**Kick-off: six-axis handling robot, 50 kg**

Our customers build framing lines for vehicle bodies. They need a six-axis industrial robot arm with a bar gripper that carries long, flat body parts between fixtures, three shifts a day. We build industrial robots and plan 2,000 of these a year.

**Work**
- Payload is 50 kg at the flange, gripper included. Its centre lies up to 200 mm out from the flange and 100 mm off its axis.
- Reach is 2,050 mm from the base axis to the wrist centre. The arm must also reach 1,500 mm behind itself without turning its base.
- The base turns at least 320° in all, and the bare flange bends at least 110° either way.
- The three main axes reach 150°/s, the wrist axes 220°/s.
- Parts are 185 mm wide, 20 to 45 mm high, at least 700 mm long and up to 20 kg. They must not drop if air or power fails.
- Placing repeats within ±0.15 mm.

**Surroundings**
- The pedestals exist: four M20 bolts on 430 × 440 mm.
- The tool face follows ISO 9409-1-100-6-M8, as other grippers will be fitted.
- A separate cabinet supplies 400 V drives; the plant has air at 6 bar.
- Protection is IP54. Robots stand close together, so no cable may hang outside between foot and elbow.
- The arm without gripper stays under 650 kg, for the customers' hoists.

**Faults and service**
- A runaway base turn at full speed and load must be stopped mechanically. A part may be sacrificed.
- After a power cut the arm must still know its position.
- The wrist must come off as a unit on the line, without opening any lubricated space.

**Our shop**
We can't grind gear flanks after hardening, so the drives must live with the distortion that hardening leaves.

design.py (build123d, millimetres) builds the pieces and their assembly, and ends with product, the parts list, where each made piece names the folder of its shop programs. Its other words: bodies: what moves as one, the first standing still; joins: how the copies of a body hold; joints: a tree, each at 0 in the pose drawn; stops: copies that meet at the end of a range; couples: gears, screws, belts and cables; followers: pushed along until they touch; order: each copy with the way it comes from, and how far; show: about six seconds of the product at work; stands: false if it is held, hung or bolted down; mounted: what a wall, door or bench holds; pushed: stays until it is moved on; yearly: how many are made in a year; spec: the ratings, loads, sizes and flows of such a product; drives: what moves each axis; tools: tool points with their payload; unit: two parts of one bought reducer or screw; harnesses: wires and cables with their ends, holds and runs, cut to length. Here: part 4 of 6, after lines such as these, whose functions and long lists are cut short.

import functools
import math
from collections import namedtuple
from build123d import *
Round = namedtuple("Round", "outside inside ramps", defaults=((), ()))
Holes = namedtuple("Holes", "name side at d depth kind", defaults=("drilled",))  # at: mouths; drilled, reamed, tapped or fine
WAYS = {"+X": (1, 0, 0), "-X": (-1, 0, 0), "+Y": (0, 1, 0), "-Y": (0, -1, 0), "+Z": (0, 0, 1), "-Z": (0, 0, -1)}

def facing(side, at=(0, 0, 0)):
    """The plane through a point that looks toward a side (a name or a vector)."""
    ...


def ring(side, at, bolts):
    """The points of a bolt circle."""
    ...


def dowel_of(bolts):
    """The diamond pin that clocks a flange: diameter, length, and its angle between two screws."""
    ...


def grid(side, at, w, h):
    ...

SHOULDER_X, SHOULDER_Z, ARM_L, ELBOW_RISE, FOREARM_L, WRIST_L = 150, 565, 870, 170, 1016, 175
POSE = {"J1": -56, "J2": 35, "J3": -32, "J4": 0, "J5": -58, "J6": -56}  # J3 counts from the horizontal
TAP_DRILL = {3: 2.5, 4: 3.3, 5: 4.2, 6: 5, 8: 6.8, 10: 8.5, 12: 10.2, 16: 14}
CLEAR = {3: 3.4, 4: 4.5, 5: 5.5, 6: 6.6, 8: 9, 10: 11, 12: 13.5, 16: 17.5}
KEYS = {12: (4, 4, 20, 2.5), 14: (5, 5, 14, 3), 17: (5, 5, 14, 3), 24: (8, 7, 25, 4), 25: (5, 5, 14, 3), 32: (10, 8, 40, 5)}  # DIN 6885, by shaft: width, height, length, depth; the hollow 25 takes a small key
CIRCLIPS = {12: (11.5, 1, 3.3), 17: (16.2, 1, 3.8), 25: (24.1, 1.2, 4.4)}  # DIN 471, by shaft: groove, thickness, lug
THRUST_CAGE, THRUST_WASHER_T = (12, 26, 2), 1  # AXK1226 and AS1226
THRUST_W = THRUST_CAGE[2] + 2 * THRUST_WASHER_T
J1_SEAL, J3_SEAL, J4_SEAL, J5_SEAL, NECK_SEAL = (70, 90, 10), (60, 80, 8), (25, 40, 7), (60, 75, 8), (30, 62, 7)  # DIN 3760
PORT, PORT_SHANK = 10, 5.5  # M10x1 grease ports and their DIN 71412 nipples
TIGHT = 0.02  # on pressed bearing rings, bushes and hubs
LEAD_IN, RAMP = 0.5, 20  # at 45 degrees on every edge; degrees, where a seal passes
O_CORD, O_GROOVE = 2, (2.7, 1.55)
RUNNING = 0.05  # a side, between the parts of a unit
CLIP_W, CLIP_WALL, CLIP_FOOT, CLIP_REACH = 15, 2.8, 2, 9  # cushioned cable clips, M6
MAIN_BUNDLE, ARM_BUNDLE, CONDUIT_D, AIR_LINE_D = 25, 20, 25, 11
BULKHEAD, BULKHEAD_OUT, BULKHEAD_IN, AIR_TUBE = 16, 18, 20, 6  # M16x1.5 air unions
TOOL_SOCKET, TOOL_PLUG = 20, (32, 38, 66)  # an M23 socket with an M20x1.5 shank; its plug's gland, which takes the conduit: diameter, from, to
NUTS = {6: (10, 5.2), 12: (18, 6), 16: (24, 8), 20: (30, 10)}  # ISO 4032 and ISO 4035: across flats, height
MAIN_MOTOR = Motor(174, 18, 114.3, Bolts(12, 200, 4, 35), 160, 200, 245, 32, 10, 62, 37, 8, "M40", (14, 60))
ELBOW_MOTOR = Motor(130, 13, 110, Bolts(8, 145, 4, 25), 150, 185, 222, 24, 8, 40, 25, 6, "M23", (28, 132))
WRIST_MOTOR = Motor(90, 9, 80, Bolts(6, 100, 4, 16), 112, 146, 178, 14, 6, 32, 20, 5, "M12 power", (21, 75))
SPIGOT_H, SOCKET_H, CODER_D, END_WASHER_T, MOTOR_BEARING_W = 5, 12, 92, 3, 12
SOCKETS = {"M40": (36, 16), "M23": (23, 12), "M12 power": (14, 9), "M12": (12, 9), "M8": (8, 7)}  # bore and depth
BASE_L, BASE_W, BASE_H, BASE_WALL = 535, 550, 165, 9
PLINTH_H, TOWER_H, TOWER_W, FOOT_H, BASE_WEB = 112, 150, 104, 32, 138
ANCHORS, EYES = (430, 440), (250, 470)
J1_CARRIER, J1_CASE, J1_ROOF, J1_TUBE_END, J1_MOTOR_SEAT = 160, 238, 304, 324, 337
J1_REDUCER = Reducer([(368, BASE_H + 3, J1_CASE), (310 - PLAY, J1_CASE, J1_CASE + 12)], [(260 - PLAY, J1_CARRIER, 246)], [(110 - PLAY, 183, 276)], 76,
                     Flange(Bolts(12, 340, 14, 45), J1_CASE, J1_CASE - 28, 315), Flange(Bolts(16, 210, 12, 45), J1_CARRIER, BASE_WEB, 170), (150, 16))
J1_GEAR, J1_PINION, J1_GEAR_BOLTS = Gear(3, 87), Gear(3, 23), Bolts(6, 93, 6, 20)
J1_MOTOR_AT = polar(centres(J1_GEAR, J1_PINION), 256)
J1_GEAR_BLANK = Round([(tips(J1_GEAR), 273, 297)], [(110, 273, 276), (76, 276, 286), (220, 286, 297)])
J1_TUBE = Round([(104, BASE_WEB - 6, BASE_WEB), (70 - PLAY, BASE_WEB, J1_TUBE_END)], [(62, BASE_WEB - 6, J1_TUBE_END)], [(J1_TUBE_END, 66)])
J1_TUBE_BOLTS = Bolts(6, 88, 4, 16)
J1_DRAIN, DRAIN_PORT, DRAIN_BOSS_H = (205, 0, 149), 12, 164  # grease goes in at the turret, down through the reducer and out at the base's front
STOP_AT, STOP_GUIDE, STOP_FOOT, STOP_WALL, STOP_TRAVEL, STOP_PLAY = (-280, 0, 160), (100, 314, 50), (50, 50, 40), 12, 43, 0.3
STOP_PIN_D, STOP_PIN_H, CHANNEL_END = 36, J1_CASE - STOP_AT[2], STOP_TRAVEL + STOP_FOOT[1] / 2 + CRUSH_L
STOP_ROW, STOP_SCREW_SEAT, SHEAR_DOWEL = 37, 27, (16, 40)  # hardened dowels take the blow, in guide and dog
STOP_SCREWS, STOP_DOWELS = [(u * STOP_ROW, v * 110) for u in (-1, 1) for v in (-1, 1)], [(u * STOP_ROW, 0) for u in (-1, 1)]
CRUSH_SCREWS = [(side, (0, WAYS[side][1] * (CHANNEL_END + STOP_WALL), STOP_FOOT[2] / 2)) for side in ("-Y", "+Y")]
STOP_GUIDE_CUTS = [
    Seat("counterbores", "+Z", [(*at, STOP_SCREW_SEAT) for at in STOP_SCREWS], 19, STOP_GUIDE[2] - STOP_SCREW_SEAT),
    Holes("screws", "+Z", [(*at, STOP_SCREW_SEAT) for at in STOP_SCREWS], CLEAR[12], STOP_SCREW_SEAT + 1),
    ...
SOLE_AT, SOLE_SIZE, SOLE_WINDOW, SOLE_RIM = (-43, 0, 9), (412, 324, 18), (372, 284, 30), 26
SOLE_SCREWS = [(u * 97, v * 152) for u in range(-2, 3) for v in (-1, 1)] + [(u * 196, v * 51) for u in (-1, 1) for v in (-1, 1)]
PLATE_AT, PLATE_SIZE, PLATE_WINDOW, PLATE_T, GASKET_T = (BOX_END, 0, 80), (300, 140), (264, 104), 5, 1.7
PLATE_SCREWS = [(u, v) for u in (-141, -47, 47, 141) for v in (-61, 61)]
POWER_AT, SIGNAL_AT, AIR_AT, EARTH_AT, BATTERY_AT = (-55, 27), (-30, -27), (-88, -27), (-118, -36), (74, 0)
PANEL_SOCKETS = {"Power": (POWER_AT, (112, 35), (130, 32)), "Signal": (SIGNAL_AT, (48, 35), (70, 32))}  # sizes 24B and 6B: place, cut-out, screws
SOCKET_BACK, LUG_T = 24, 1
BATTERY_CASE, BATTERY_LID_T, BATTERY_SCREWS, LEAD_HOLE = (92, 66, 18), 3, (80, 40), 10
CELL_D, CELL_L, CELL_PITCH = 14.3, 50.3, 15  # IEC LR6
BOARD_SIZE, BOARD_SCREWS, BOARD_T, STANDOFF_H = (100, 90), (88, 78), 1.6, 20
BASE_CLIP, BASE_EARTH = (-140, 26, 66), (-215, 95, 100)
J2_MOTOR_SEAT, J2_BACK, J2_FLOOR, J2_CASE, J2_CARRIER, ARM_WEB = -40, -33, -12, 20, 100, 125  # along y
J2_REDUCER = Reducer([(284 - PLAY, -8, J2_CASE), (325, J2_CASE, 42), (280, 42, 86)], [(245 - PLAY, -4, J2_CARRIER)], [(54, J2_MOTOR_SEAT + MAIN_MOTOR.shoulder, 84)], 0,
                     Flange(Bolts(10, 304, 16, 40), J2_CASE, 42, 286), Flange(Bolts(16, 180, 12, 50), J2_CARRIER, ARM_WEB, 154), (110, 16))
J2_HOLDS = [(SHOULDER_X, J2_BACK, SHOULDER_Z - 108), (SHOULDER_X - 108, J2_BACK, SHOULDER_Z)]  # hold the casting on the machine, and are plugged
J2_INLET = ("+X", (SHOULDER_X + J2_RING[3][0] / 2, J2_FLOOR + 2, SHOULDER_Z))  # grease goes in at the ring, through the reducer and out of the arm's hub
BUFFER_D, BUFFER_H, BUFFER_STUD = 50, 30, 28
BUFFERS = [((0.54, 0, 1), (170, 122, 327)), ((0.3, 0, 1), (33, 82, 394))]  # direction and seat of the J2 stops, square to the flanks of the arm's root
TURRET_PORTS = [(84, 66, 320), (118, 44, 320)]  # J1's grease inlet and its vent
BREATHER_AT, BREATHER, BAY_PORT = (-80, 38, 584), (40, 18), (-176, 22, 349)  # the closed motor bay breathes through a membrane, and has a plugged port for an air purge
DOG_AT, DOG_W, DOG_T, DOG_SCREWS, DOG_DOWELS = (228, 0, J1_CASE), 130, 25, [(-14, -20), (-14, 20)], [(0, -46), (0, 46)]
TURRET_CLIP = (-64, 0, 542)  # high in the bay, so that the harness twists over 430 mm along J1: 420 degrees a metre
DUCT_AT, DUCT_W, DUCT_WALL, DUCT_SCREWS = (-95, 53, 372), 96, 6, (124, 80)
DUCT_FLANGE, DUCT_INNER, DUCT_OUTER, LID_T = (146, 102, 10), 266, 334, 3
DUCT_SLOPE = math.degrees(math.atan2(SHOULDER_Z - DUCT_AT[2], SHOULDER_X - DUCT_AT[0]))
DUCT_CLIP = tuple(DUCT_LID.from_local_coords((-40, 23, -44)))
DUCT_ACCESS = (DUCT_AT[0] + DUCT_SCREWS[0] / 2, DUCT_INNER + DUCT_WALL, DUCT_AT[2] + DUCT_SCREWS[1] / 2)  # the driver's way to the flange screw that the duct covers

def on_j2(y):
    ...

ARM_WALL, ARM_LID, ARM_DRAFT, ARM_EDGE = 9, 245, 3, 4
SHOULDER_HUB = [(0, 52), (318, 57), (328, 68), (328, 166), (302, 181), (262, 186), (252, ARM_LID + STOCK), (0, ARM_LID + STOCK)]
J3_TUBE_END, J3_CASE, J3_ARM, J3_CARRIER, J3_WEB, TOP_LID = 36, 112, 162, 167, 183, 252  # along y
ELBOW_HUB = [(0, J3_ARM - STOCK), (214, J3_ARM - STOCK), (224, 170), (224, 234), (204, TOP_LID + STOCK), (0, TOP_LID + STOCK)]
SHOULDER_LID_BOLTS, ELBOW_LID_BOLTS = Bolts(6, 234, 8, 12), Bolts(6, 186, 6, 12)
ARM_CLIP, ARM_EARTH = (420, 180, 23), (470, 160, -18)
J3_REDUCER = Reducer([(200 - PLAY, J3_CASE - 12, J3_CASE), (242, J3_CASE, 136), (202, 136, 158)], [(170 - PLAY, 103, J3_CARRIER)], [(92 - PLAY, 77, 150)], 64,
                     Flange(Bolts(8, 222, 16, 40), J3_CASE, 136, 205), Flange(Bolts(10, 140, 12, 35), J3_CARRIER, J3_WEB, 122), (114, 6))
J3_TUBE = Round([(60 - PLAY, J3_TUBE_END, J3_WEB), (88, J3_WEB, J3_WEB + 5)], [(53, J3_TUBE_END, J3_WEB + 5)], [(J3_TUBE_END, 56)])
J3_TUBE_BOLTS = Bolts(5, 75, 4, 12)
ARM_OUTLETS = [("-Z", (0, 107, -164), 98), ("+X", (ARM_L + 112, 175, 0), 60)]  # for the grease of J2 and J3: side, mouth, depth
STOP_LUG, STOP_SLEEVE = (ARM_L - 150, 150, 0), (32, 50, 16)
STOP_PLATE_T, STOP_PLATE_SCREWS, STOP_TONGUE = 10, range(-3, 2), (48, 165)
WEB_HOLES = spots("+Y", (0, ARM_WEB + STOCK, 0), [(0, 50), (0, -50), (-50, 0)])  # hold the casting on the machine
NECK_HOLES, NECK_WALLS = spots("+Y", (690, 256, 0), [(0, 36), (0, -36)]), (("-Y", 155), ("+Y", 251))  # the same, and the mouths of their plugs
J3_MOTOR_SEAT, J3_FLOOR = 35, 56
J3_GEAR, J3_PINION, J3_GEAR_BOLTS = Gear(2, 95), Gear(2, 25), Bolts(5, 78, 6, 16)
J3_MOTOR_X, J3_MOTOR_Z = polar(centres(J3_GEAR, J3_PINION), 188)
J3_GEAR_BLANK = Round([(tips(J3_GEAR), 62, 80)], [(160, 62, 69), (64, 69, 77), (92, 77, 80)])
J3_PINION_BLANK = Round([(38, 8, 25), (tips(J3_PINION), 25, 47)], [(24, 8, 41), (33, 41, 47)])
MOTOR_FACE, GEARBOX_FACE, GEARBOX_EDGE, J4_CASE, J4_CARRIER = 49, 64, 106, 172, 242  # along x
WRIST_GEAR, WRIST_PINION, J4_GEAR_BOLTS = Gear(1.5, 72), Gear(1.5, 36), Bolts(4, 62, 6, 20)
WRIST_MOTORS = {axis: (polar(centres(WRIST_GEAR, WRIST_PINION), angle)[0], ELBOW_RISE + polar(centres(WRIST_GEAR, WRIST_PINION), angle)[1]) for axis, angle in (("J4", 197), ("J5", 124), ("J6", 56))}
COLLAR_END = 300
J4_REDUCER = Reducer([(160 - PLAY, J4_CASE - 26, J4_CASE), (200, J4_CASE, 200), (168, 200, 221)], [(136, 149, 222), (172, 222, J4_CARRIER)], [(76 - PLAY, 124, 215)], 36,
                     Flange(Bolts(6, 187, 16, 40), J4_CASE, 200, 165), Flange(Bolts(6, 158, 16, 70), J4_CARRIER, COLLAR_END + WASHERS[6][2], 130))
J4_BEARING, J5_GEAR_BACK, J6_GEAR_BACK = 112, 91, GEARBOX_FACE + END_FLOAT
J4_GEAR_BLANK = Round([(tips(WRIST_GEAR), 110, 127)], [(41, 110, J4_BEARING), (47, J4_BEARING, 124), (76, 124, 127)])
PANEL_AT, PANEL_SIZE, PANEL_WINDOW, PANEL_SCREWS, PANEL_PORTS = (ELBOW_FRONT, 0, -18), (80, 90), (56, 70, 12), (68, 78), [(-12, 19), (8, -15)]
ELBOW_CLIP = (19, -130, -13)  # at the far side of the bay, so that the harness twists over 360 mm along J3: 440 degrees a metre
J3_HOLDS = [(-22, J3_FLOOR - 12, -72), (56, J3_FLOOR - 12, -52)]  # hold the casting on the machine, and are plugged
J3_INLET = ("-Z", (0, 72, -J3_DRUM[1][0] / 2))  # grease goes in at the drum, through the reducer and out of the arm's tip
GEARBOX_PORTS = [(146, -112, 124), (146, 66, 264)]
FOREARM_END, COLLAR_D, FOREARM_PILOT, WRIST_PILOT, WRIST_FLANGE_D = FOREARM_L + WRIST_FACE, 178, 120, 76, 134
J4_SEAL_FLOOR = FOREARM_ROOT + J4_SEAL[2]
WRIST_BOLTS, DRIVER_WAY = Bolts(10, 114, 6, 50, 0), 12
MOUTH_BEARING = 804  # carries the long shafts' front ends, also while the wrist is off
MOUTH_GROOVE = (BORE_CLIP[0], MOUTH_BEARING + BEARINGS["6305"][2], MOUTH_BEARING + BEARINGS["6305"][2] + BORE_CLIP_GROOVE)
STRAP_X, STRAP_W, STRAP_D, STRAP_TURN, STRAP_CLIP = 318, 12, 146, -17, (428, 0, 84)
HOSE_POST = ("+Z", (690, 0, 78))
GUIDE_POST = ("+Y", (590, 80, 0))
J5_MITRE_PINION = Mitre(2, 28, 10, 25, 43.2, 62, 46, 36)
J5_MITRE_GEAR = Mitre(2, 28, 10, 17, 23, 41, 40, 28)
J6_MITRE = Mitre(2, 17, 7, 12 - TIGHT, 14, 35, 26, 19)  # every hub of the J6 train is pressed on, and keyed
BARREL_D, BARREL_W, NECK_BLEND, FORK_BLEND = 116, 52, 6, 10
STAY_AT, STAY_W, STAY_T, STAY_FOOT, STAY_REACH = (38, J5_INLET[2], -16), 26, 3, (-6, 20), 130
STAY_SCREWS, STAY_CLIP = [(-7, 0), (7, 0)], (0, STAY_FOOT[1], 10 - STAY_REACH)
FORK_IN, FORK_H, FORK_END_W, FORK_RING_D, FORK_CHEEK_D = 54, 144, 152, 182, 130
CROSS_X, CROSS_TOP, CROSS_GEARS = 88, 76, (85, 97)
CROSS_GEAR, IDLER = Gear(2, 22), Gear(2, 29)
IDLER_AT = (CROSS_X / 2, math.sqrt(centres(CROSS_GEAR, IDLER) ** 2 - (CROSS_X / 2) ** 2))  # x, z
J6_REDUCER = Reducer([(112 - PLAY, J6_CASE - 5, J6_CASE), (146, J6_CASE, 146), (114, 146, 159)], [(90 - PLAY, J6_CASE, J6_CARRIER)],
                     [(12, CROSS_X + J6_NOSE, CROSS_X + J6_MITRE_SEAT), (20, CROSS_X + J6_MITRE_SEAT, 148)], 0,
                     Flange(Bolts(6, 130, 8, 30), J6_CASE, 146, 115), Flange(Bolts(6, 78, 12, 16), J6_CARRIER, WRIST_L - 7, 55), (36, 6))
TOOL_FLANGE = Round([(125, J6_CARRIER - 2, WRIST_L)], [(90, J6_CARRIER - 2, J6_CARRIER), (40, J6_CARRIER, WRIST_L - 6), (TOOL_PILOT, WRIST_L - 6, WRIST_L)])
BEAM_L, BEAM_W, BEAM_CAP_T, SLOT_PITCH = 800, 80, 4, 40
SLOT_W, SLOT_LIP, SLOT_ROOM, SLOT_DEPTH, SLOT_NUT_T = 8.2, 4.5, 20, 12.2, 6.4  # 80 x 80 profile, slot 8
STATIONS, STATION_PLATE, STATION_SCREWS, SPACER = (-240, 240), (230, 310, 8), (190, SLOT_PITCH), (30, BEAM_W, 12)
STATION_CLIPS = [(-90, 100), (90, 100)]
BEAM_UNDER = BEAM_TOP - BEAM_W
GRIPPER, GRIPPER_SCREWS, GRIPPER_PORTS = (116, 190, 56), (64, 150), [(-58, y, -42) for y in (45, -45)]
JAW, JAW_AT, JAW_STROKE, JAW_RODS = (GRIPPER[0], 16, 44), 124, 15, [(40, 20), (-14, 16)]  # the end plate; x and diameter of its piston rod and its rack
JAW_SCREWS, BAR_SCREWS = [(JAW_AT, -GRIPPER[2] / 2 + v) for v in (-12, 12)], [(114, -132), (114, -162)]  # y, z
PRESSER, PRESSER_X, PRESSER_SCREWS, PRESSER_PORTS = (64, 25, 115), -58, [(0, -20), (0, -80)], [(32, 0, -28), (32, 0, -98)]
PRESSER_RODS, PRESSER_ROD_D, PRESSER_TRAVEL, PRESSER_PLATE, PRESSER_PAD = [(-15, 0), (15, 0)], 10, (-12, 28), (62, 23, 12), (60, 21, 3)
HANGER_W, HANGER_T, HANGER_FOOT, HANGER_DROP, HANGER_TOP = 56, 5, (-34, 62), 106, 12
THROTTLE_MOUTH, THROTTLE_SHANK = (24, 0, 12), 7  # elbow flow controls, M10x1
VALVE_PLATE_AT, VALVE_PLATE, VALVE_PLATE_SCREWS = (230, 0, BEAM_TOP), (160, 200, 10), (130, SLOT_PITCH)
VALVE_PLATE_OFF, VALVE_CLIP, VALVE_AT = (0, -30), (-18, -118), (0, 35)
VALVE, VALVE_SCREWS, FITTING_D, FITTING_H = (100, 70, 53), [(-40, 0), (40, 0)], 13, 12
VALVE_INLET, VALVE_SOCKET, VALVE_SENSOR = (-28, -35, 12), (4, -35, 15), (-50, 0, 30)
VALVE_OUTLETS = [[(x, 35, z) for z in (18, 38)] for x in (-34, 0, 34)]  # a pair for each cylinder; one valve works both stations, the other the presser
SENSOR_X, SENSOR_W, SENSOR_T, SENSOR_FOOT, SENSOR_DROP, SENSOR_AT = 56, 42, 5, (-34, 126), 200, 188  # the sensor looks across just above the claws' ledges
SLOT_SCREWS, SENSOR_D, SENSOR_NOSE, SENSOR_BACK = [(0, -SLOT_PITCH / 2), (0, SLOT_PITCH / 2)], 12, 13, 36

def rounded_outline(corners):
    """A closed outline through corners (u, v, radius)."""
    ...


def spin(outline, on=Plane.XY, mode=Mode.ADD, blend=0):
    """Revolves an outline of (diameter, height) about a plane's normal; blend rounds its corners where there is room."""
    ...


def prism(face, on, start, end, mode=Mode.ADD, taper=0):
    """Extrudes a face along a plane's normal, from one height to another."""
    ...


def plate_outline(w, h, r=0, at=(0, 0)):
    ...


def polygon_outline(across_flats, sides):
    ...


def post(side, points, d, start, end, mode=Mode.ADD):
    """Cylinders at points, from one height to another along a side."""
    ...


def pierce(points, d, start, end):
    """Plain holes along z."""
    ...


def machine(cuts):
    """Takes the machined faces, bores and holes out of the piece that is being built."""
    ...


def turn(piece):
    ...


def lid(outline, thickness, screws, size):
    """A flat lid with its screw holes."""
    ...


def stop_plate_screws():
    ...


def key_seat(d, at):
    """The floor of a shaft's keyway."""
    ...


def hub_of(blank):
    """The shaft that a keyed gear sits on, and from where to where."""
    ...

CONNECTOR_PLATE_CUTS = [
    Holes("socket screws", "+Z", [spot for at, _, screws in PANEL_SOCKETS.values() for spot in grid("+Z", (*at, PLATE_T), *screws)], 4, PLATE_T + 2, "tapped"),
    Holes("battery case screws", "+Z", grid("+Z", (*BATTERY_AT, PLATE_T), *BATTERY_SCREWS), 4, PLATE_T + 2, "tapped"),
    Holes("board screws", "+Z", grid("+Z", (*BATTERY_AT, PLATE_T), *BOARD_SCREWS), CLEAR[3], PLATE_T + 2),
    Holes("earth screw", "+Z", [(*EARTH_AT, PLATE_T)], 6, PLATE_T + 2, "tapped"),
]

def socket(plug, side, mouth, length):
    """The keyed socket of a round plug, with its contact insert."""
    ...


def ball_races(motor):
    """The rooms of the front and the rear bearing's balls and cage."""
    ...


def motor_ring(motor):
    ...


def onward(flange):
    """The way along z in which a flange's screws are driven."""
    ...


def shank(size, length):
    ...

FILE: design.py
def make_air_union():
    with BuildPart() as union:
        spin([*shank(BULKHEAD, BULKHEAD_IN), (15, 0), (15, BULKHEAD_OUT), (0, BULKHEAD_OUT)])
        prism(polygon_outline(19, 6), Plane.XY, 0, 5)
        pierce([(0, 0)], AIR_TUBE, -BULKHEAD_IN, BULKHEAD_OUT)
    return union.part


def make_tool_socket():
    with BuildPart() as connector:
        spin([*shank(TOOL_SOCKET, BULKHEAD_IN), (SOCKETS["M23"][0], 0), (SOCKETS["M23"][0], BULKHEAD_OUT), (0, BULKHEAD_OUT)])
        prism(polygon_outline(25, 6), Plane.XY, 0, 5)
    return connector.part


def make_tool_plug():
    (d, floor, length), (bore, depth) = TOOL_PLUG, SOCKETS["M23"]
    with BuildPart() as plug:
        turn(Round([(d - 4, -depth, 10), (d - 7, 10, floor - 3), (d, floor - 3, length)], [(bore, -depth, 0)]))
        pierce([(0, 0)], CONDUIT_D + 2, floor, length)
    return plug.part


CELL_ROWS = [(k - 1.5) * CELL_PITCH for k in range(4)]
CELL_HEIGHT = BATTERY_CASE[2] - CELL_D / 2 - 0.25


def make_battery_case():
    length, width, height = BATTERY_CASE
    with BuildPart() as case:
        lid(plate_outline(length, width, 5), height, grid("+Z", (0, 0, 0), *BATTERY_SCREWS), 4)
        for y in CELL_ROWS:
            prism(plate_outline(CELL_D + 0.3, 2 * CELL_D, CELL_D / 2, (y, CELL_HEIGHT + CELL_D / 2 - 0.05)), facing("+X"), -CELL_L / 2, CELL_L / 2, Mode.SUBTRACT)
        post("-Z", [(0, 0, 0)], LEAD_HOLE - 1, 0, PLATE_T)
    return case.part


def make_battery_lid():
    with BuildPart() as cap:
        lid(plate_outline(*BATTERY_CASE[:2], 5), BATTERY_LID_T, grid("+Z", (0, 0, 0), *BATTERY_SCREWS), 4)
    return cap.part


def make_cell():
    with BuildPart() as cell:
        turn(Round([(CELL_D, 0, CELL_L - 1.2), (5.1, CELL_L - 1.2, CELL_L)]))
    return cell.part


def make_standoff():
    with BuildPart() as standoff:
        prism(polygon_outline(5.5, 6), Plane.XY, 0, STANDOFF_H)
        pierce([(0, 0)], 3, 0, STANDOFF_H)
    return standoff.part


def make_beam_cap():
    with BuildPart() as cap:
        prism(plate_outline(BEAM_W, BEAM_W, 4), Plane.XY, 0, BEAM_CAP_T)
        chamfer(cap.edges().group_by(Axis.Z)[-1], 1)
        post("-Z", grid("+Z", (0, 0, 0), SLOT_PITCH, SLOT_PITCH), TAP_DRILL[8] + 4 * TIGHT, 0, 8)
        chamfer(cap.edges().group_by(Axis.Z)[0], LEAD_IN)
    return cap.part


def make_slot_nut():
    half = [(3.9, 1.2), (3.9, 0), (6.75, 0), (6.75, -4), (4.35, -SLOT_NUT_T)]
    with BuildPart() as nut:
        prism(rounded_outline([(u, v, 0) for u, v in half] + [(-u, v, 0) for u, v in half[::-1]]), facing("+X"), -11, 11)
        pierce([(0, 0)], 8, -SLOT_NUT_T, 2)
    return nut.part


def air_ports(side, points):
    """Push-in fittings."""
    post(side, points, FITTING_D, 0, FITTING_H)
    post(side, points, AIR_TUBE, 0, FITTING_H, Mode.SUBTRACT)


def jaw_rods(play, stroke, mode):
    """The piston rod and the rack that carry a jaw; with play and stroke, their room in the gripper's body."""
    for x, d in JAW_RODS:
        post("+Y", [(x, 0, -GRIPPER[2] / 2)], d + 2 * play, -70 - stroke, JAW_AT, mode)
    post("+Y", [(JAW_RODS[0][0], 0, -GRIPPER[2] / 2)], 32 + 2 * play, -8 - stroke, 8 + stroke, mode)
    x = JAW_RODS[1][0]
    prism(plate_outline(-x - 1 + 2 * play, 8 + 2 * play, 0, (x / 2, -GRIPPER[2] / 2)), facing("-Y"), -30 - stroke, 30 + stroke, mode)

def make_gripper_body():
    width, length, height = GRIPPER
    with BuildPart() as body:
        prism(plate_outline(width, height, 4, (0, -height / 2)), facing("-Y"), -length / 2, length / 2)
        for x in (-48, -38, 38, 48):  # switch grooves
            prism(plate_outline(4, length, 0, (x, 0)), Plane.XY, -height, 4 - height, Mode.SUBTRACT)
        post("+Y", [(side * x, 0, -height / 2) for x, _ in JAW_RODS for side in (-1, 1)], 25, -length / 2 - 3, length / 2 + 3)  # wipers
        pierce(grid("+Z", (0, 0, 0), *GRIPPER_SCREWS), 8, -14, 0)
        post("-X", GRIPPER_PORTS, PORT, -THROTTLE_SHANK - 1, 0, Mode.SUBTRACT)
        with BuildPart(mode=Mode.PRIVATE) as room:
            jaw_rods(RUNNING, JAW_STROKE, Mode.ADD)
        with PolarLocations(0, 2):
            add(room.part, mode=Mode.SUBTRACT)
    return body.part


JAW_THREADS = [Holes("claw screws", side, [(WAYS[side][0] * JAW[0] / 2, *at) for at in JAW_SCREWS], 6, 14, "tapped") for side in ("-X", "+X")]


def make_gripper_jaw():
    width, thickness, height = JAW
    face = facing("+Y", (0, JAW_AT + thickness / 2, -GRIPPER[2] / 2))
    with BuildPart() as jaw:
        prism(plate_outline(width, height, 2), face, -thickness, 0)
        jaw_rods(0, 0, Mode.ADD)
        for x, d in JAW_RODS:  # the rods' screws
            prism(Pos(x, 0) * polygon_outline(d - 3, 6), face, 0, 7)
        machine(JAW_THREADS)
    return jaw.part


PRESSER_SOLE = PRESSER_TRAVEL[0] - 2 - PRESSER[2] - PRESSER_PLATE[2]


def presser_rods(play, travel, mode):
    """Both rods with their pistons; with play and travel, their room in the cylinder."""
    post("+Z", [(*at, 0) for at in PRESSER_RODS], PRESSER_ROD_D + 2 * play, PRESSER_SOLE, -40, mode)
    post("+Z", [(*at, 0) for at in PRESSER_RODS], 20 + 2 * play, -45 - travel[1], -30 - travel[0], mode)


def make_presser_cylinder():
    width, thickness, length = PRESSER
    with BuildPart() as cylinder:
        prism(plate_outline(width, thickness, 2), Plane.XY, -length, 0)
        presser_rods(RUNNING, PRESSER_TRAVEL, Mode.SUBTRACT)
        post("+Y", [(x, 0, z) for x, z in PRESSER_SCREWS], CLEAR[5], -thickness, thickness, Mode.SUBTRACT)
        post("+X", PRESSER_PORTS, PORT, -THROTTLE_SHANK - 1, 0, Mode.SUBTRACT)
    return cylinder.part


def make_presser_rods():
    with BuildPart() as rods:
        prism(plate_outline(*PRESSER_PLATE[:2], 2), Plane.XY, PRESSER_SOLE, PRESSER_SOLE + PRESSER_PLATE[2])
        presser_rods(0, (0, 0), Mode.ADD)
    return rods.part


def make_flow_control():
    with BuildPart() as throttle:
        spin([*shank(PORT, THROTTLE_SHANK), (PORT, 4), (15, 4), (15, 20), (6, 20), (6, 27), (12, 27), (12, 34), (0, 34)])
        prism(polygon_outline(13, 6), Plane.XY, 0, 4)
        post("+X", [THROTTLE_MOUTH], FITTING_D, -THROTTLE_MOUTH[0], 0)
        post("+X", [THROTTLE_MOUTH], AIR_TUBE, -FITTING_H, 0, Mode.SUBTRACT)
    return throttle.part


def valve_mouth(side, at):
    return tuple(facing(side, at).offset(SOCKET_H).origin)


def make_valve_unit():
    with BuildPart() as valve:
        lid(plate_outline(*VALVE[:2], 4), VALVE[2], VALVE_SCREWS, 5)
        air_ports("-Y", [VALVE_INLET])
        air_ports("+Y", [at for pair in VALVE_OUTLETS for at in pair])
        socket("M12", "-Y", valve_mouth("-Y", VALVE_SOCKET), SOCKET_H)
        socket("M8", "-X", valve_mouth("-X", VALVE_SENSOR), SOCKET_H)
    return valve.part


def make_part_sensor():
    with BuildPart() as sensor:
        spin([*shank(SENSOR_D, SENSOR_NOSE), (SENSOR_D - 1, 0), (SENSOR_D - 1, SENSOR_BACK - 10), (0, SENSOR_BACK - 10)])
        prism(polygon_outline(17, 6), Plane.XY, 0, 4)
        socket("M8", "+Z", (0, 0, SENSOR_BACK), 10)
    return sensor.part


# ================================================================ the links' frames

def on(frame, side, at=(0, 0, 0), turned=0):
    """A place in a link's frame whose z looks toward a side."""
    return frame * facing(side, at).location * Rot(0, 0, turned)


def point(place, at=(0, 0, 0)):
    return list((place * Pos(at)).position)


def way(place, side="+Z"):
    return list(((place * Pos(WAYS.get(side, side))).position - place.position).normalized())


def contact(place, other):
    """Where a gear meets another: the angle about its own axis, and the way its teeth run there."""
    spot = (place.position + other.position) / 2 + Vector(way(place)) + Vector(way(other))
    x, y, _ = (place.inverse() * Pos(spot)).position
    return math.degrees(math.atan2(y, x)), Vector(way(place, (-y, x, 0)))


def sense(place, other):
    return math.copysign(1, contact(place, other)[1].dot(contact(other, place)[1]))


def meshed(place, gear, other, other_gear):
    """A gear's place, turned so that its teeth fall into the other's gaps."""
    wanted = (sense(place, other) * contact(other, place)[0] * other_gear.teeth + 180) / gear.teeth
    return place * Rot(0, 0, (contact(place, other)[0] - wanted) % (360 / gear.teeth))


BASE = Location()
TURRET = Rot(0, 0, POSE["J1"])
ARM = TURRET * Pos(SHOULDER_X, 0, SHOULDER_Z) * Rot(0, POSE["J2"] - 90, 0)
ELBOW = ARM * Pos(ARM_L, 0, 0) * Rot(0, 90 - POSE["J2"] - POSE["J3"], 0)
FORE = ELBOW * Pos(0, 0, ELBOW_RISE) * Rot(POSE["J4"], 0, 0)
WRIST = FORE * Pos(FOREARM_L, 0, 0)
FORK = WRIST * Rot(0, -POSE["J5"], 0)
FLANGE = on(FORK, "+X", turned=90 + POSE["J6"])
TOOL = on(FLANGE, "-Z", (0, 0, WRIST_L))
PLATE = on(BASE, "-X", PLATE_AT, 180) * Pos(0, 0, GASKET_T)
BOARD = on(PLATE, "-Z", (*BATTERY_AT, -STANDOFF_H))
PANEL = on(ELBOW, "+X", PANEL_AT)
STAY = on(FORK, "+Y", STAY_AT, 90)
STRAP = FORE * Rot(STRAP_TURN, 0, 0)
VALVE_SEAT = TOOL * Pos(VALVE_PLATE_AT) * Pos(0, 0, VALVE_PLATE[2])
VALVE_UNIT = VALVE_SEAT * Pos(VALVE_AT)
GRIPPERS = [TOOL * Pos(x, 0, BEAM_UNDER - SPACER[2] - STATION_PLATE[2]) for x in STATIONS]
HANGER = on(TOOL, "+Z", (PRESSER_X, 0, BEAM_UNDER), 180)
PRESSER_UNIT = on(HANGER, "+Z", (0, HANGER_FOOT[1] + PRESSER[1] / 2, -HANGER_TOP), 180)
THROTTLES = {**{f"Station {k}": [on(place, "-X", at, 180) for at in GRIPPER_PORTS] for k, place in enumerate(GRIPPERS, 1)},
             "Presser": [on(PRESSER_UNIT, "+X", at, turned) for at, turned in zip(PRESSER_PORTS, (0, 30))]}
SENSOR_BRACKET = on(TOOL, "+Z", (SENSOR_X, 0, BEAM_UNDER), 180)
SENSOR = on(SENSOR_BRACKET, "+Y", (0, SENSOR_FOOT[1], -SENSOR_AT))

# Each motor: its size, the link that carries it, its place, and the turn of its pulse coder.
MOTORS = {
    "J1": ("Main", MAIN_MOTOR, "turret", on(TURRET, "-Z", (*J1_MOTOR_AT, J1_MOTOR_SEAT)), -130),
    "J2": ("Main", MAIN_MOTOR, "turret", on(TURRET, "+Y", on_j2(J2_MOTOR_SEAT), 180), 10),
    "J3": ("Elbow", ELBOW_MOTOR, "elbow", on(ELBOW, "+Y", (J3_MOTOR_X, J3_MOTOR_SEAT, J3_MOTOR_Z)), 30),
    **{axis: ("Wrist", WRIST_MOTOR, "elbow", on(ELBOW, "+X", (MOTOR_FACE, *WRIST_MOTORS[axis]), -90), coder) for axis, coder in (("J4", 70), ("J5", 20), ("J6", 0))},
}

# The gear trains: where each wheel turns.
SPINS = {"J1 input": TURRET, "J2 rotor": on(TURRET, "+Y", on_j2(J2_MOTOR_SEAT)), "J3 input": on(ELBOW, "+Y"), **dict.fromkeys(("J4 input", "J5 shaft", "J6 shaft"), on(FORE, "+X"))}
MITRES = on(WRIST, "-X")
SPINS["J1 rotor"] = meshed(MOTORS["J1"][3], J1_PINION, SPINS["J1 input"], J1_GEAR)
SPINS["J3 rotor"] = meshed(MOTORS["J3"][3], J3_PINION, SPINS["J3 input"], J3_GEAR)
SPINS |= {f"{axis} rotor": meshed(MOTORS[axis][3], WRIST_PINION, SPINS["J4 input"], WRIST_GEAR) for axis in WRIST_MOTORS}
SPINS["J5 input"] = meshed(on(WRIST, "-Y"), J5_MITRE_GEAR, MITRES, J5_MITRE_PINION)
SPINS["first cross shaft"] = meshed(on(WRIST, "+Y"), J6_MITRE, MITRES, J6_MITRE)
SPINS["idler"] = meshed(on(FORK, "+Y", (IDLER_AT[0], 0, IDLER_AT[1])), IDLER, SPINS["first cross shaft"], CROSS_GEAR)
SPINS["second cross shaft"] = meshed(on(FORK, "+Y", (CROSS_X, 0, 0)), CROSS_GEAR, SPINS["idler"], IDLER)
SPINS["J6 input"] = meshed(on(FORK, "+X", (CROSS_X, 0, 0)), J6_MITRE, SPINS["second cross shaft"], J6_MITRE)

PASSES = {"J5 rotor": ["J4"], "J6 rotor": ["J4", "J5"], "J6 shaft": ["J5"]}

# Zero marks: link, piece and place. The two of an axis stand in line at its zero, by which the counts are set again after a change of motor or cells
ZERO_MARKS = [
    ("base", "Base", on(BASE, "+Z", (J1_DRAIN[0] - 6.5, 0, DRAIN_BOSS_H), 90)), ("turret", "J1 reducer case", on(TURRET, "+X", (J1_REDUCER.case[0][0] / 2, 0, BASE_H + 10))),
    ("turret", "J2 reducer case", on(TURRET * Pos(on_j2(35)), "-X", (-J2_REDUCER.case[1][0] / 2, 0, 0), 90)), ("arm", "Lower arm", on(ARM, "+Z", (0, 78, SHOULDER_HUB[2][0] / 2))),
    ("arm", "Lower arm", on(ARM, "+Z", (ARM_L, 178, ELBOW_HUB[2][0] / 2))), ("elbow", "J3 reducer case", on(ELBOW, "-X", (-J3_REDUCER.case[2][0] / 2, 151, 0), 90)),
    ("elbow", "J4 reducer case", on(ELBOW, "+Z", (214, 0, ELBOW_RISE + J4_REDUCER.case[2][0] / 2), 90)), ("forearm", "Forearm", on(FORE, "+Z", (J4_CARRIER + 7, 0, COLLAR_D / 2), 90)),
    ("forearm", "Wrist body", on(WRIST * Rot(0, -30, 0), "+Z", (0, BARREL_W - 7, BARREL_D / 2))), ("fork", "Wrist fork", on(FORK * Rot(0, -30, 0), "+Z", (0, FORK_IN + 7, FORK_CHEEK_D / 2))),
    ("fork", "J6 reducer case", on(FORK, "+Z", (152.5, 0, J6_REDUCER.case[2][0] / 2), 90)), ("flange", "Tool flange", on(FLANGE, "+X", (TOOL_FLANGE.outside[0][0] / 2, 0, WRIST_L - 7))),
]

# Cable clips: bundle, link and place.
CLIPS = {
    "base": (MAIN_BUNDLE, "base", on(BASE, "-Z", BASE_CLIP, -90)),
    "turret": (MAIN_BUNDLE, "turret", on(TURRET, "-Y", TURRET_CLIP, 195)),
    "duct": (ARM_BUNDLE, "turret", on(TURRET, "+Y", DUCT_CLIP, 90 - DUCT_SLOPE)),
    "arm": (ARM_BUNDLE, "arm", on(ARM, "+Y", ARM_CLIP, -90)),
    "elbow": (ARM_BUNDLE, "elbow", on(ELBOW, "+Z", ELBOW_CLIP)),
    "strap": (CONDUIT_D, "forearm", on(STRAP, "+Z", STRAP_CLIP, -90)),
    "post": (CONDUIT_D, "forearm", on(FORE, *HOSE_POST, -115)),
    "guide": (CONDUIT_D, "forearm", on(FORE, *GUIDE_POST, 235)),
    "stay": (CONDUIT_D, "fork", on(STAY, "+Y", STAY_CLIP, 180)),
    "valve": (CONDUIT_D, "flange", on(VALVE_SEAT, "+Z", (*VALVE_CLIP, 0), 180)),
    **{name: (AIR_LINE_D, "flange", on(GRIPPERS[k], "+Z", (*STATION_CLIPS[side], STATION_PLATE[2]), turned)) for name, k, side, turned in (("far", 0, 0, 90), ("middle", 0, 1, 90), ("near", 1, 0, 90))},
}
CLIPS |= {f"second {name}": (AIR_LINE_D, CLIPS[name][1], on(CLIPS[name][2], "+Z", (0, 0, CLIP_FOOT), 180)) for name in ("guide", "strap", "post", "near")}  # under the same screw


# ================================================================ fitting, step by step

PLACES, BODIES, JOINS, CLIP_COPIES, EARTH_SCREWS, MOTOR_NUMBERS = {}, {"base": []}, [], {}, {}, {}


def enter(name, body, places):
    """Enters copies of a piece on a body, and gives their names."""
    known = PLACES.setdefault(name, [])
    names = [f"{name}-{len(known) + k + 1}" for k in range(len(places))]
    known += places
    BODIES.setdefault(body, []).extend(names)
    return names


def cages_of(body):
    return [f"{body} cage {axis}" for axis in PASSES.get(body, [])]


def last(name):
    return f"{name}-{len(PLACES[name])}"


def put(name, body, places, travel, side="+Z", join=None):
    """One step: copies of a piece come from a side of their own. join: how, and to which piece."""
    places = places if isinstance(places, list) else [places]
    names = enter(name, body, places)
    if join:
        JOINS.extend([copy, last(join[1]), join[0]] for copy in names)
    return [{"put": names, "from": way(places[0], side), "travel": travel}]


def unit(parts, travel, side="+Z"):
    """One step for the parts (name, body, place) of a bought unit."""
    return [{"put": [enter(name, body, [place])[0] for name, body, place in parts], "from": way(parts[0][2], side), "travel": travel}]


def aside(name, steps, place, travel, side="+Z"):
    """A group that is built on the bench and then goes in whole."""
    return [{"group": name, "steps": steps}, {"put": [f"@{name}"], "from": way(place, side), "travel": travel}]


def screws(body, frame, side, points, size, length, kind="Cap", reach=2):
    return put(f"{kind} screw M{size}x{length}", body, [on(frame, side, at) for at in points], length + reach)


def screw_ring(body, place, seat, bolts, side="+Z", reach=2):
    return screws(body, place, side, ring("+Z", (0, 0, seat), bolts), bolts.size, bolts.length, reach=reach)


def flange_screws(body, place, flange):
    return screw_ring(body, place, flange.seat, flange.bolts, "-Z" if onward(flange) > 0 else "+Z")


def singly(steps):
    """The same steps, one copy at a time."""
    return [{**step, "put": [copy]} for step in steps for copy in step["put"]]


def screwed_lid(name, body, place, thickness, points, size, length, kind="Cap"):
    return put(name, body, place, 30) + screws(body, place, "+Z", [(*at[:2], thickness) for at in points], size, length, kind)


def o_ring(body, place, bore, face, side):
    """An O-ring goes into its groove, which opens toward a side."""
    return put(f"O-ring {bore}", body, place * Pos(0, 0, face - WAYS[side][2] * O_GROOVE[1] / 2), 120, side)


def cup_plugs(casting, body, frame, side, points, y):
    return put("Cup plug", body, [on(frame, side, (x, y, z)) for x, _, z in points], 15, join=("press", casting))


def key(body, place, d, at):
    return put("Key {}x{}x{}".format(*KEYS[d]), body, place * key_seat(d, at).location, 10)


def circlip(body, place, d, at, seat, side="+Z"):
    return put(f"Circlip {d}", body, place * Pos(0, 0, at), 8, side, ("snap", seat))


def shim(body, place, bore, outside, at, side="+Z", travel=35):
    return put(f"Shim {bore}x{outside}", body, place * Pos(0, 0, at), travel, side)


def dowel(body, place, bolts, face, side, seat):
    """The diamond pin that clocks a flange is pressed into the piece that it is screwed to, its relief toward the pilot."""
    d, length, angle = dowel_of(bolts)
    joint = on(place * Rot(0, 0, angle), side, (bolts.circle / 2, 0, face))
    return put(f"Diamond pin {d}x{length}", body, joint * Pos(0, 0, -length / 2), length, join=("press", seat))


def bearing(number, inner, outer, place, at, side="+Z", travel=55, **pressed):
    """inner, outer: the rings' bodies; shaft, housing: the pieces that they are pressed on or into."""
    rings = {"shaft": f"Bearing {number} inner ring", "housing": f"Bearing {number} outer ring"}
    steps = unit([(name, body, place * Pos(0, 0, at)) for name, body in zip(rings.values(), (inner, outer))], travel, side)
    JOINS.extend([last(rings[seat]), f"{name}-1", "press"] for seat, name in pressed.items())
    return steps


def cable_clip(name, *moves):
    """moves: the way out of a closed bay, as the clip lies."""
    d, body, place = CLIPS[name]
    steps = put(f"Cable clip {d}", body, place, 45) + screws(body, place, "+Z", [(0, 0, CLIP_FOOT)], 6, 12)
    if moves:
        steps = [{"put": step["put"], "path": [point(Location((0, 0, 0), place.orientation), move) for move in moves]} for step in steps]
    CLIP_COPIES[name] = last(f"Cable clip {d}")
    return steps


def twin_clips(name, screw=16):
    """Two clips, back to back under one screw."""
    steps = []
    for clip, way_in in ((name, (45, "+Z")), (f"second {name}", (20, "-X"))):
        d, body, place = CLIPS[clip]
        steps += put(f"Cable clip {d}", body, place, *way_in)
        CLIP_COPIES[clip] = last(f"Cable clip {d}")
    return steps + screws(body, place, "+Z", [(0, 0, CLIP_FOOT)], 6, screw)


def earth_screw(body, frame, side, at):
    """It holds a ring lug on a bare boss of a casting."""
    steps = screws(body, on(frame, side, at), "+Z", [(0, 0, LUG_T)], 6, 12)
    EARTH_SCREWS[body] = last("Cap screw M6x12")
    return steps


def cable_tube(name, body, place, tube, bolts, travel, side, bay):
    """A tube takes the bush in its flanged end on the bench, and the other once its ramp has passed the seal. bay: the motor bay's frame, and that bush's way out of it."""
    bore, start, end = tube.inside[0]
    near, far = sorted((("-Z", (0, 0, start)), ("+Z", (0, 0, end))), key=lambda mouth: mouth[0] != side)
    steps = put(name, body, place, 10) + put(f"Throat bush {bore}", body, on(place, *near), 15, join=("press", name))
    steps = aside(name, steps, place, travel, side) + screw_ring(body, place, near[1][2], bolts, side)
    [bush] = enter(f"Throat bush {bore}", body, [on(place, *far)])
    JOINS.append([bush, last(name), "press"])
    return steps + [{"put": [bush], "path": [point(Location((0, 0, 0), bay[0].orientation), move) for move in bay[1:]]}]


def grease_ports(body, frame, side, points):
    return put("Grease nipple", body, on(frame, side, points[0]), 260) + put(f"Taper plug M{PORT}", body, on(frame, side, points[1]), 260)


def reducer_unit(axis, reducer, case, carrier, gear):
    """A reducer with its two O-rings; case, carrier and gear: the body and the place of each part."""
    outer, inner = reducer.outer, reducer.inner
    return (unit([(f"{axis} reducer case", *case), (f"{axis} reducer carrier", *carrier), (f"{axis} reducer input", *gear)], 10)
            + o_ring(*case, outer.o_ring, outer.face, "+Z" if onward(outer) > 0 else "-Z")
            + o_ring(*carrier, inner.o_ring, inner.face, "-Z" if inner.face == reducer.carrier[0][1] else "+Z"))


def servo_motor(axis, pinion=None):
    """A motor with its O-ring, key and pinion, and its four screws."""
    size, motor, body, place, coder = MOTORS[axis]
    rotor = f"{axis} rotor"
    bearings = [(f"{size} motor bearing", cage, place * Pos(0, 0, race[1])) for race, cage in zip(ball_races(motor), cages_of(rotor) + 2 * [rotor])]
    steps = unit([(f"{size} motor stator", body, place), (f"{size} motor rotor", rotor, SPINS[rotor]), *bearings,
                  (f"{size} motor brake", body, place), (f"{size} motor coder", body, place * Rot(0, 0, coder))], 10)
    MOTOR_NUMBERS[axis] = len(PLACES[f"{size} motor stator"])
    steps += o_ring(body, place, motor_ring(motor), 0, "+Z") + key(rotor, SPINS[rotor], motor.shaft, motor.key_at)
    if pinion:
        end = hub_of(pinion)[2]
        length = max(16, 5 * round((end + END_WASHER_T - motor.end + 2 * motor.end_screw) / 5))
        steps += put(f"{axis} pinion", rotor, SPINS[rotor], motor.end) + put(f"{size} end washer", rotor, SPINS[rotor] * Pos(0, 0, end), 10)
        steps += screws(rotor, SPINS[rotor], "+Z", [(0, 0, end + END_WASHER_T)], motor.end_screw, length)
    return aside(f"{axis} motor", steps, place, 110 if axis in WRIST_MOTORS else 330, "-Z") + screw_ring(body, place, -motor.flange, motor.bolts, "-Z", motor.coder)


def bulkhead(name, body, panel, at, thickness, size=BULKHEAD):
    return put(name, body, panel * Pos(*at, thickness), 25) + put(f"Nut M{size}", body, on(panel, "-Z", (*at, 0)), 22)


def shear_dowels(body, place, points, seat):
    return put("Hard dowel {}x{}".format(*SHEAR_DOWEL), body, [place * Pos(*at, -SHEAR_DOWEL[1] / 2) for at in points], 25, join=("press", seat))


def fit_base():
    stop = Pos(STOP_AT)
    steps = put("Base", "base", BASE, 10) + put("Eye bolt", "base", [Pos(at) for at in grid("+Z", (0, 0, PLINTH_H), *EYES)], 25) + cable_clip("base") + earth_screw("base", BASE, "-Z", BASE_EARTH)
    guide = put("Stop guide", "base", stop, 10)
    for side, at in CRUSH_SCREWS:
        tube = on(on(stop, side, (0, 0, at[2])), "-Z", (0, 0, CHANNEL_END))
        guide += [{"put": enter("Crush tube", "base", [tube]), "from": way(stop, "-Z"), "travel": 40}] + screws("base", stop, side, [at], 6, 20)
    steps += shear_dowels("base", stop, STOP_DOWELS, "Base") + put("Stop pin", "stop pin", stop, 10) + aside("stop guide", guide, stop, 90)
    return steps + screws("base", stop, "+Z", STOP_GUIDE_CUTS[0].at, 12, 45) + put(f"Taper plug M{DRAIN_PORT}", "base", on(BASE, "+X", J1_DRAIN), 15)


def fit_sole_plate():
    """It goes on from under the stand, once the harness is plugged in."""
    face = on(BASE, "-Z", SOLE_AT)
    return put("Sole gasket", "base", face, 15) + screwed_lid("Sole plate", "base", face * Pos(0, 0, GASKET_T), LID_T, SOLE_SCREWS, 6, 12, "Button")


def fit_connector_plate():
    posts = grid("+Z", (*BATTERY_AT, 0), *BOARD_SCREWS)
    case = PLATE * Pos(*BATTERY_AT, PLATE_T)
    plate = put("Connector plate", "base", PLATE, 10)
    for name, (at, _, pattern) in PANEL_SOCKETS.items():
        plate += screwed_lid(f"{name} socket", "base", PLATE * Pos(*at, PLATE_T), 4, grid("+Z", (0, 0, 0), *pattern), 4, 8)
    plate += bulkhead("Air union", "base", PLATE, AIR_AT, PLATE_T)
    plate += screws("base", PLATE, "+Z", [(*EARTH_AT, PLATE_T)], 6, 20)
    plate += singly(put("Nut M6", "base", [on(PLATE, "-Z", (*EARTH_AT, -z)) for z in (0, NUTS[6][1] + LUG_T)], 18))  # the earth lug lies between them
    plate += put("Standoff", "base", [on(PLATE, "-Z", at) for at in posts], 10) + screws("base", PLATE * Pos(0, 0, PLATE_T), "+Z", posts, 3, 10)
    plate += put("Battery case", "base", case, 10) + put("Cell", "base", [on(case, "+X", (-CELL_L / 2, y, CELL_HEIGHT)) for y in CELL_ROWS], 20, "+Y")
    plate += screwed_lid("Battery lid", "base", case * Pos(0, 0, BATTERY_CASE[2]), BATTERY_LID_T, grid("+Z", (0, 0, 0), *BATTERY_SCREWS), 4, 25)
    plate += screwed_lid("Junction board", "base", BOARD, BOARD_T, grid("+Z", (0, 0, 0), *BOARD_SCREWS), 3, 8)
    steps = put("Plate gasket", "base", PLATE * Pos(0, 0, -GASKET_T), 10) + aside("connector plate", plate, PLATE, 50)
    return steps + screws("base", PLATE, "+Z", [(*at, PLATE_T) for at in PLATE_SCREWS], 6, 16)

def fit_j1():
    """For assembly the base is bolted to an open stand, from under which the carrier's screws are driven."""
    reducer = reducer_unit("J1", J1_REDUCER, ("turret", TURRET), ("base", BASE), ("J1 input", TURRET))
    reducer += put("J1 gear", "J1 input", TURRET, 10) + screw_ring("J1 input", TURRET, J1_GEAR_BLANK.inside[1][2], J1_GEAR_BOLTS)
    turret = put("Turret", "turret", TURRET, 10) + put("J1 seal", "turret", on(TURRET, "-Z", (0, 0, J1_ROOF + J1_SEAL[2])), 90, join=("press", "Turret"))
    turret += dowel("turret", TURRET, J1_REDUCER.outer.bolts, J1_CASE, "-Z", "Turret") + aside("J1 reducer", reducer, TURRET, 70, "-Z") + flange_screws("turret", TURRET, J1_REDUCER.outer)
    turret += shear_dowels("turret", on(TURRET, "-Z", DOG_AT), DOG_DOWELS, "Turret") + screwed_lid("Stop dog", "turret", on(TURRET, "-Z", DOG_AT), DOG_T, DOG_SCREWS, 12, 40)
    steps = dowel("base", BASE, J1_REDUCER.inner.bolts, J1_CARRIER, "+Z", "Base") + aside("turret", turret, BASE, 20) + flange_screws("base", BASE, J1_REDUCER.inner)
    steps += o_ring("base", BASE, J1_SEAL[0], BASE_WEB, "-Z") + cable_tube("J1 tube", "base", BASE, J1_TUBE, J1_TUBE_BOLTS, 335, "-Z", (TURRET, (0, 0, 15), (-20, -20, 25), (0, -130, 0), (0, 0, 400)))
    for side, at in BUFFERS:
        steps += put("Buffer", "turret", on(TURRET, side, at), BUFFER_STUD + 2)
    steps += put("Breather", "turret", on(TURRET, "+Z", BREATHER_AT), 15) + put(f"Taper plug M{DRAIN_PORT}", "turret", on(TURRET, "-X", BAY_PORT), 15)
    steps += grease_ports("turret", TURRET, "+Z", TURRET_PORTS) + put("Grease nipple", "turret", on(TURRET, *J2_INLET), 15)
    return steps + put(f"Taper plug M{PORT}", "turret", [on(TURRET, "-Y", at) for at in J2_HOLDS], 260) + cable_clip("turret")


def fit_j2():
    case, carrier = on(TURRET, "+Y", on_j2(0)), on(ARM, "+Y")
    arm = put("Lower arm", "arm", ARM, 10) + cup_plugs("Lower arm", "arm", ARM, "+Y", WEB_HOLES, ARM_WEB)
    for side, y in NECK_WALLS:
        arm += cup_plugs("Lower arm", "arm", ARM, side, NECK_HOLES, y)
    for side, at, _ in ARM_OUTLETS:
        arm += put(f"Taper plug M{PORT}", "arm", on(ARM, side, at), 15)
    arm += dowel("arm", carrier, J2_REDUCER.inner.bolts, J2_CARRIER, "-Z", "Lower arm") + dowel("arm", on(ARM, "+Y", (ARM_L, 0, 0)), J3_REDUCER.inner.bolts, J3_CARRIER, "-Z", "Lower arm")
    arm += put("Stop sleeve", "arm", on(ARM, "-Y", STOP_LUG), 25, join=("press", "Lower arm")) + earth_screw("arm", ARM, "+Y", ARM_EARTH)
    duct = put("Cable duct", "turret", TURRET, 10) + put("V-ring", "turret", case * Pos(0, 0, ARM_LID + LID_T), 15, "-Z", ("press", "Cable duct"))
    steps = cup_plugs("Turret", "turret", TURRET, "+Y", ring("+Y", on_j2(0), MAIN_MOTOR.bolts), J2_FLOOR) + dowel("turret", case, J2_REDUCER.outer.bolts, J2_CASE, "+Z", "Turret")
    steps += aside("J2 reducer", reducer_unit("J2", J2_REDUCER, ("turret", case), ("arm", carrier), ("J2 rotor", case)), case, 200) + flange_screws("turret", case, J2_REDUCER.outer)
    steps += servo_motor("J2") + aside("lower arm", arm, ARM, 120, "+Y") + flange_screws("arm", carrier, J2_REDUCER.inner) + cable_clip("arm")
    steps += screwed_lid("Shoulder lid", "arm", on(ARM, "+Y", (0, ARM_LID, 0)), LID_T, ring("+Z", (0, 0, 0), SHOULDER_LID_BOLTS), 6, 12, "Button")
    steps += aside("duct", duct, TURRET, 30, "+Y") + screws("turret", TURRET * Pos(0, DUCT_FLANGE[2], 0), "+Y", grid("+Y", DUCT_AT, *DUCT_SCREWS), 8, 20)
    return steps + cup_plugs("Cable duct", "turret", TURRET, "+Y", [DUCT_ACCESS], DUCT_ACCESS[1]) + cable_clip("duct")


def fit_j3():
    case, carrier = on(ELBOW, "+Y"), on(ARM, "+Y", (ARM_L, 0, 0))
    bolts, seat = J3_REDUCER.outer.bolts, case * Pos(0, 0, J3_REDUCER.outer.seat)
    reducer = reducer_unit("J3", J3_REDUCER, ("elbow", case), ("arm", carrier), ("J3 input", case))
    reducer += put("J3 gear", "J3 input", case, 10, "-Z") + screw_ring("J3 input", case, J3_GEAR_BLANK.inside[1][1], J3_GEAR_BOLTS, "-Z")
    elbow = put("Elbow housing", "elbow", ELBOW, 10) + put("J3 seal", "elbow", case * Pos(0, 0, J3_FLOOR - J3_SEAL[2]), 70, join=("press", "Elbow housing"))
    elbow += dowel("elbow", case, bolts, J3_CASE, "+Z", "Elbow housing") + aside("J3 reducer", reducer, case, 60)
    elbow += screws("elbow", seat, "+Z", [at for at in ring("+Z", (0, 0, 0), bolts) if at not in stop_plate_screws()], bolts.size, bolts.length)
    elbow += screwed_lid("Stop plate", "elbow", seat, STOP_PLATE_T, stop_plate_screws(), bolts.size, bolts.length + STOP_PLATE_T)
    steps = aside("elbow", elbow, case, 20, "-Z") + flange_screws("arm", carrier, J3_REDUCER.inner)
    steps += o_ring("arm", carrier, J3_SEAL[0], J3_WEB, "+Z") + cable_tube("J3 tube", "arm", carrier, J3_TUBE, J3_TUBE_BOLTS, 225, "+Z", (ELBOW, (0, -40, 0), (-80, 0, 0), (0, -230, 0)))
    steps += put("Grease nipple", "elbow", on(ELBOW, *J3_INLET), 15)
    return steps + put(f"Taper plug M{PORT}", "elbow", [on(ELBOW, "-Y", at) for at in J3_HOLDS], 260) + cable_clip("elbow", (0, 0, 42), (-120, 0, 0), (0, -110, 0)) + servo_motor("J3", J3_PINION_BLANK)


def fit_j4():
    case, carrier = on(ELBOW, "+X", (0, 0, ELBOW_RISE)), on(FORE, "+X")
    gear = put("J4 gear", "J4 input", carrier, 10) + bearing("6005", "J5 shaft", "J4 input", carrier, J4_BEARING)
    reducer = reducer_unit("J4", J4_REDUCER, ("elbow", case), ("forearm", carrier), ("J4 input", carrier))
    reducer += aside("J4 gear", gear, carrier, 10, "-Z") + screw_ring("J4 input", carrier, J4_GEAR_BLANK.outside[0][1], J4_GEAR_BOLTS, "-Z")
    forearm = put("Forearm", "forearm", FORE, 10) + put("Seal carrier", "forearm", carrier, 15, "-Z", ("press", "Forearm"))
    forearm += put("J4 seal", "forearm", on(carrier, "-Z", (0, 0, J4_SEAL_FLOOR)), 12, join=("press", "Seal carrier"))
    forearm += bearing("6305", "J5 shaft", "forearm", carrier, MOUTH_BEARING) + put("Bore circlip", "forearm", carrier * Pos(0, 0, MOUTH_GROOVE[1]), 30, join=("snap", "Forearm"))
    forearm += dowel("forearm", carrier, J4_REDUCER.inner.bolts, J4_CARRIER, "-Z", "Forearm") + dowel("forearm", carrier, WRIST_BOLTS, FOREARM_END, "+Z", "Forearm")
    steps = grease_ports("elbow", ELBOW, "+X", GEARBOX_PORTS) + dowel("elbow", case, J4_REDUCER.outer.bolts, J4_CASE, "+Z", "Elbow housing")
    steps += aside("J4 reducer", reducer, case, 75) + flange_screws("elbow", case, J4_REDUCER.outer) + aside("forearm", forearm, carrier, 20)
    steps += singly(put("Washer M6", "forearm", [carrier * Pos(at) for at in ring("+Z", (0, 0, COLLAR_END), J4_REDUCER.inner.bolts)], 10))
    return steps + singly(flange_screws("forearm", carrier, J4_REDUCER.inner))


def mitre(name, body, place, gear, seat):
    """A mitre gear goes onto its key from the shaft's end, and a circlip holds it."""
    d = round(gear.bore)
    return put(name, body, place, 30, "-Z", ("press", seat) if gear.bore < d else None) + circlip(body, place, d, gear.front - CIRCLIPS[d][1], seat, "-Z")


def thrust_bearing(side, z):
    """A needle thrust bearing and a shim, between an end of the J5 shaft or stub and the J6 gear beside it."""
    seat = on(on(FORE, "+X"), side, (0, 0, z))
    parts = (("Thrust washer", "J5 shaft", 0), ("Thrust cage", "J6 shaft", THRUST_WASHER_T + RUNNING), ("Thrust washer", "J6 shaft", THRUST_W - THRUST_WASHER_T))
    return [step for name, body, at in parts for step in put(name, body, seat * Pos(0, 0, at), 45)] + shim("J6 shaft", seat, 12, 24, THRUST_W, travel=45)


def needle_bearing(seat, host, travel=15):
    steps = unit([("Needle cup", "J5 shaft", seat), ("Needle cage", *cages_of("J6 shaft"), seat)], travel)
    JOINS.append([last("Needle cup"), last(host), "press"])
    return steps
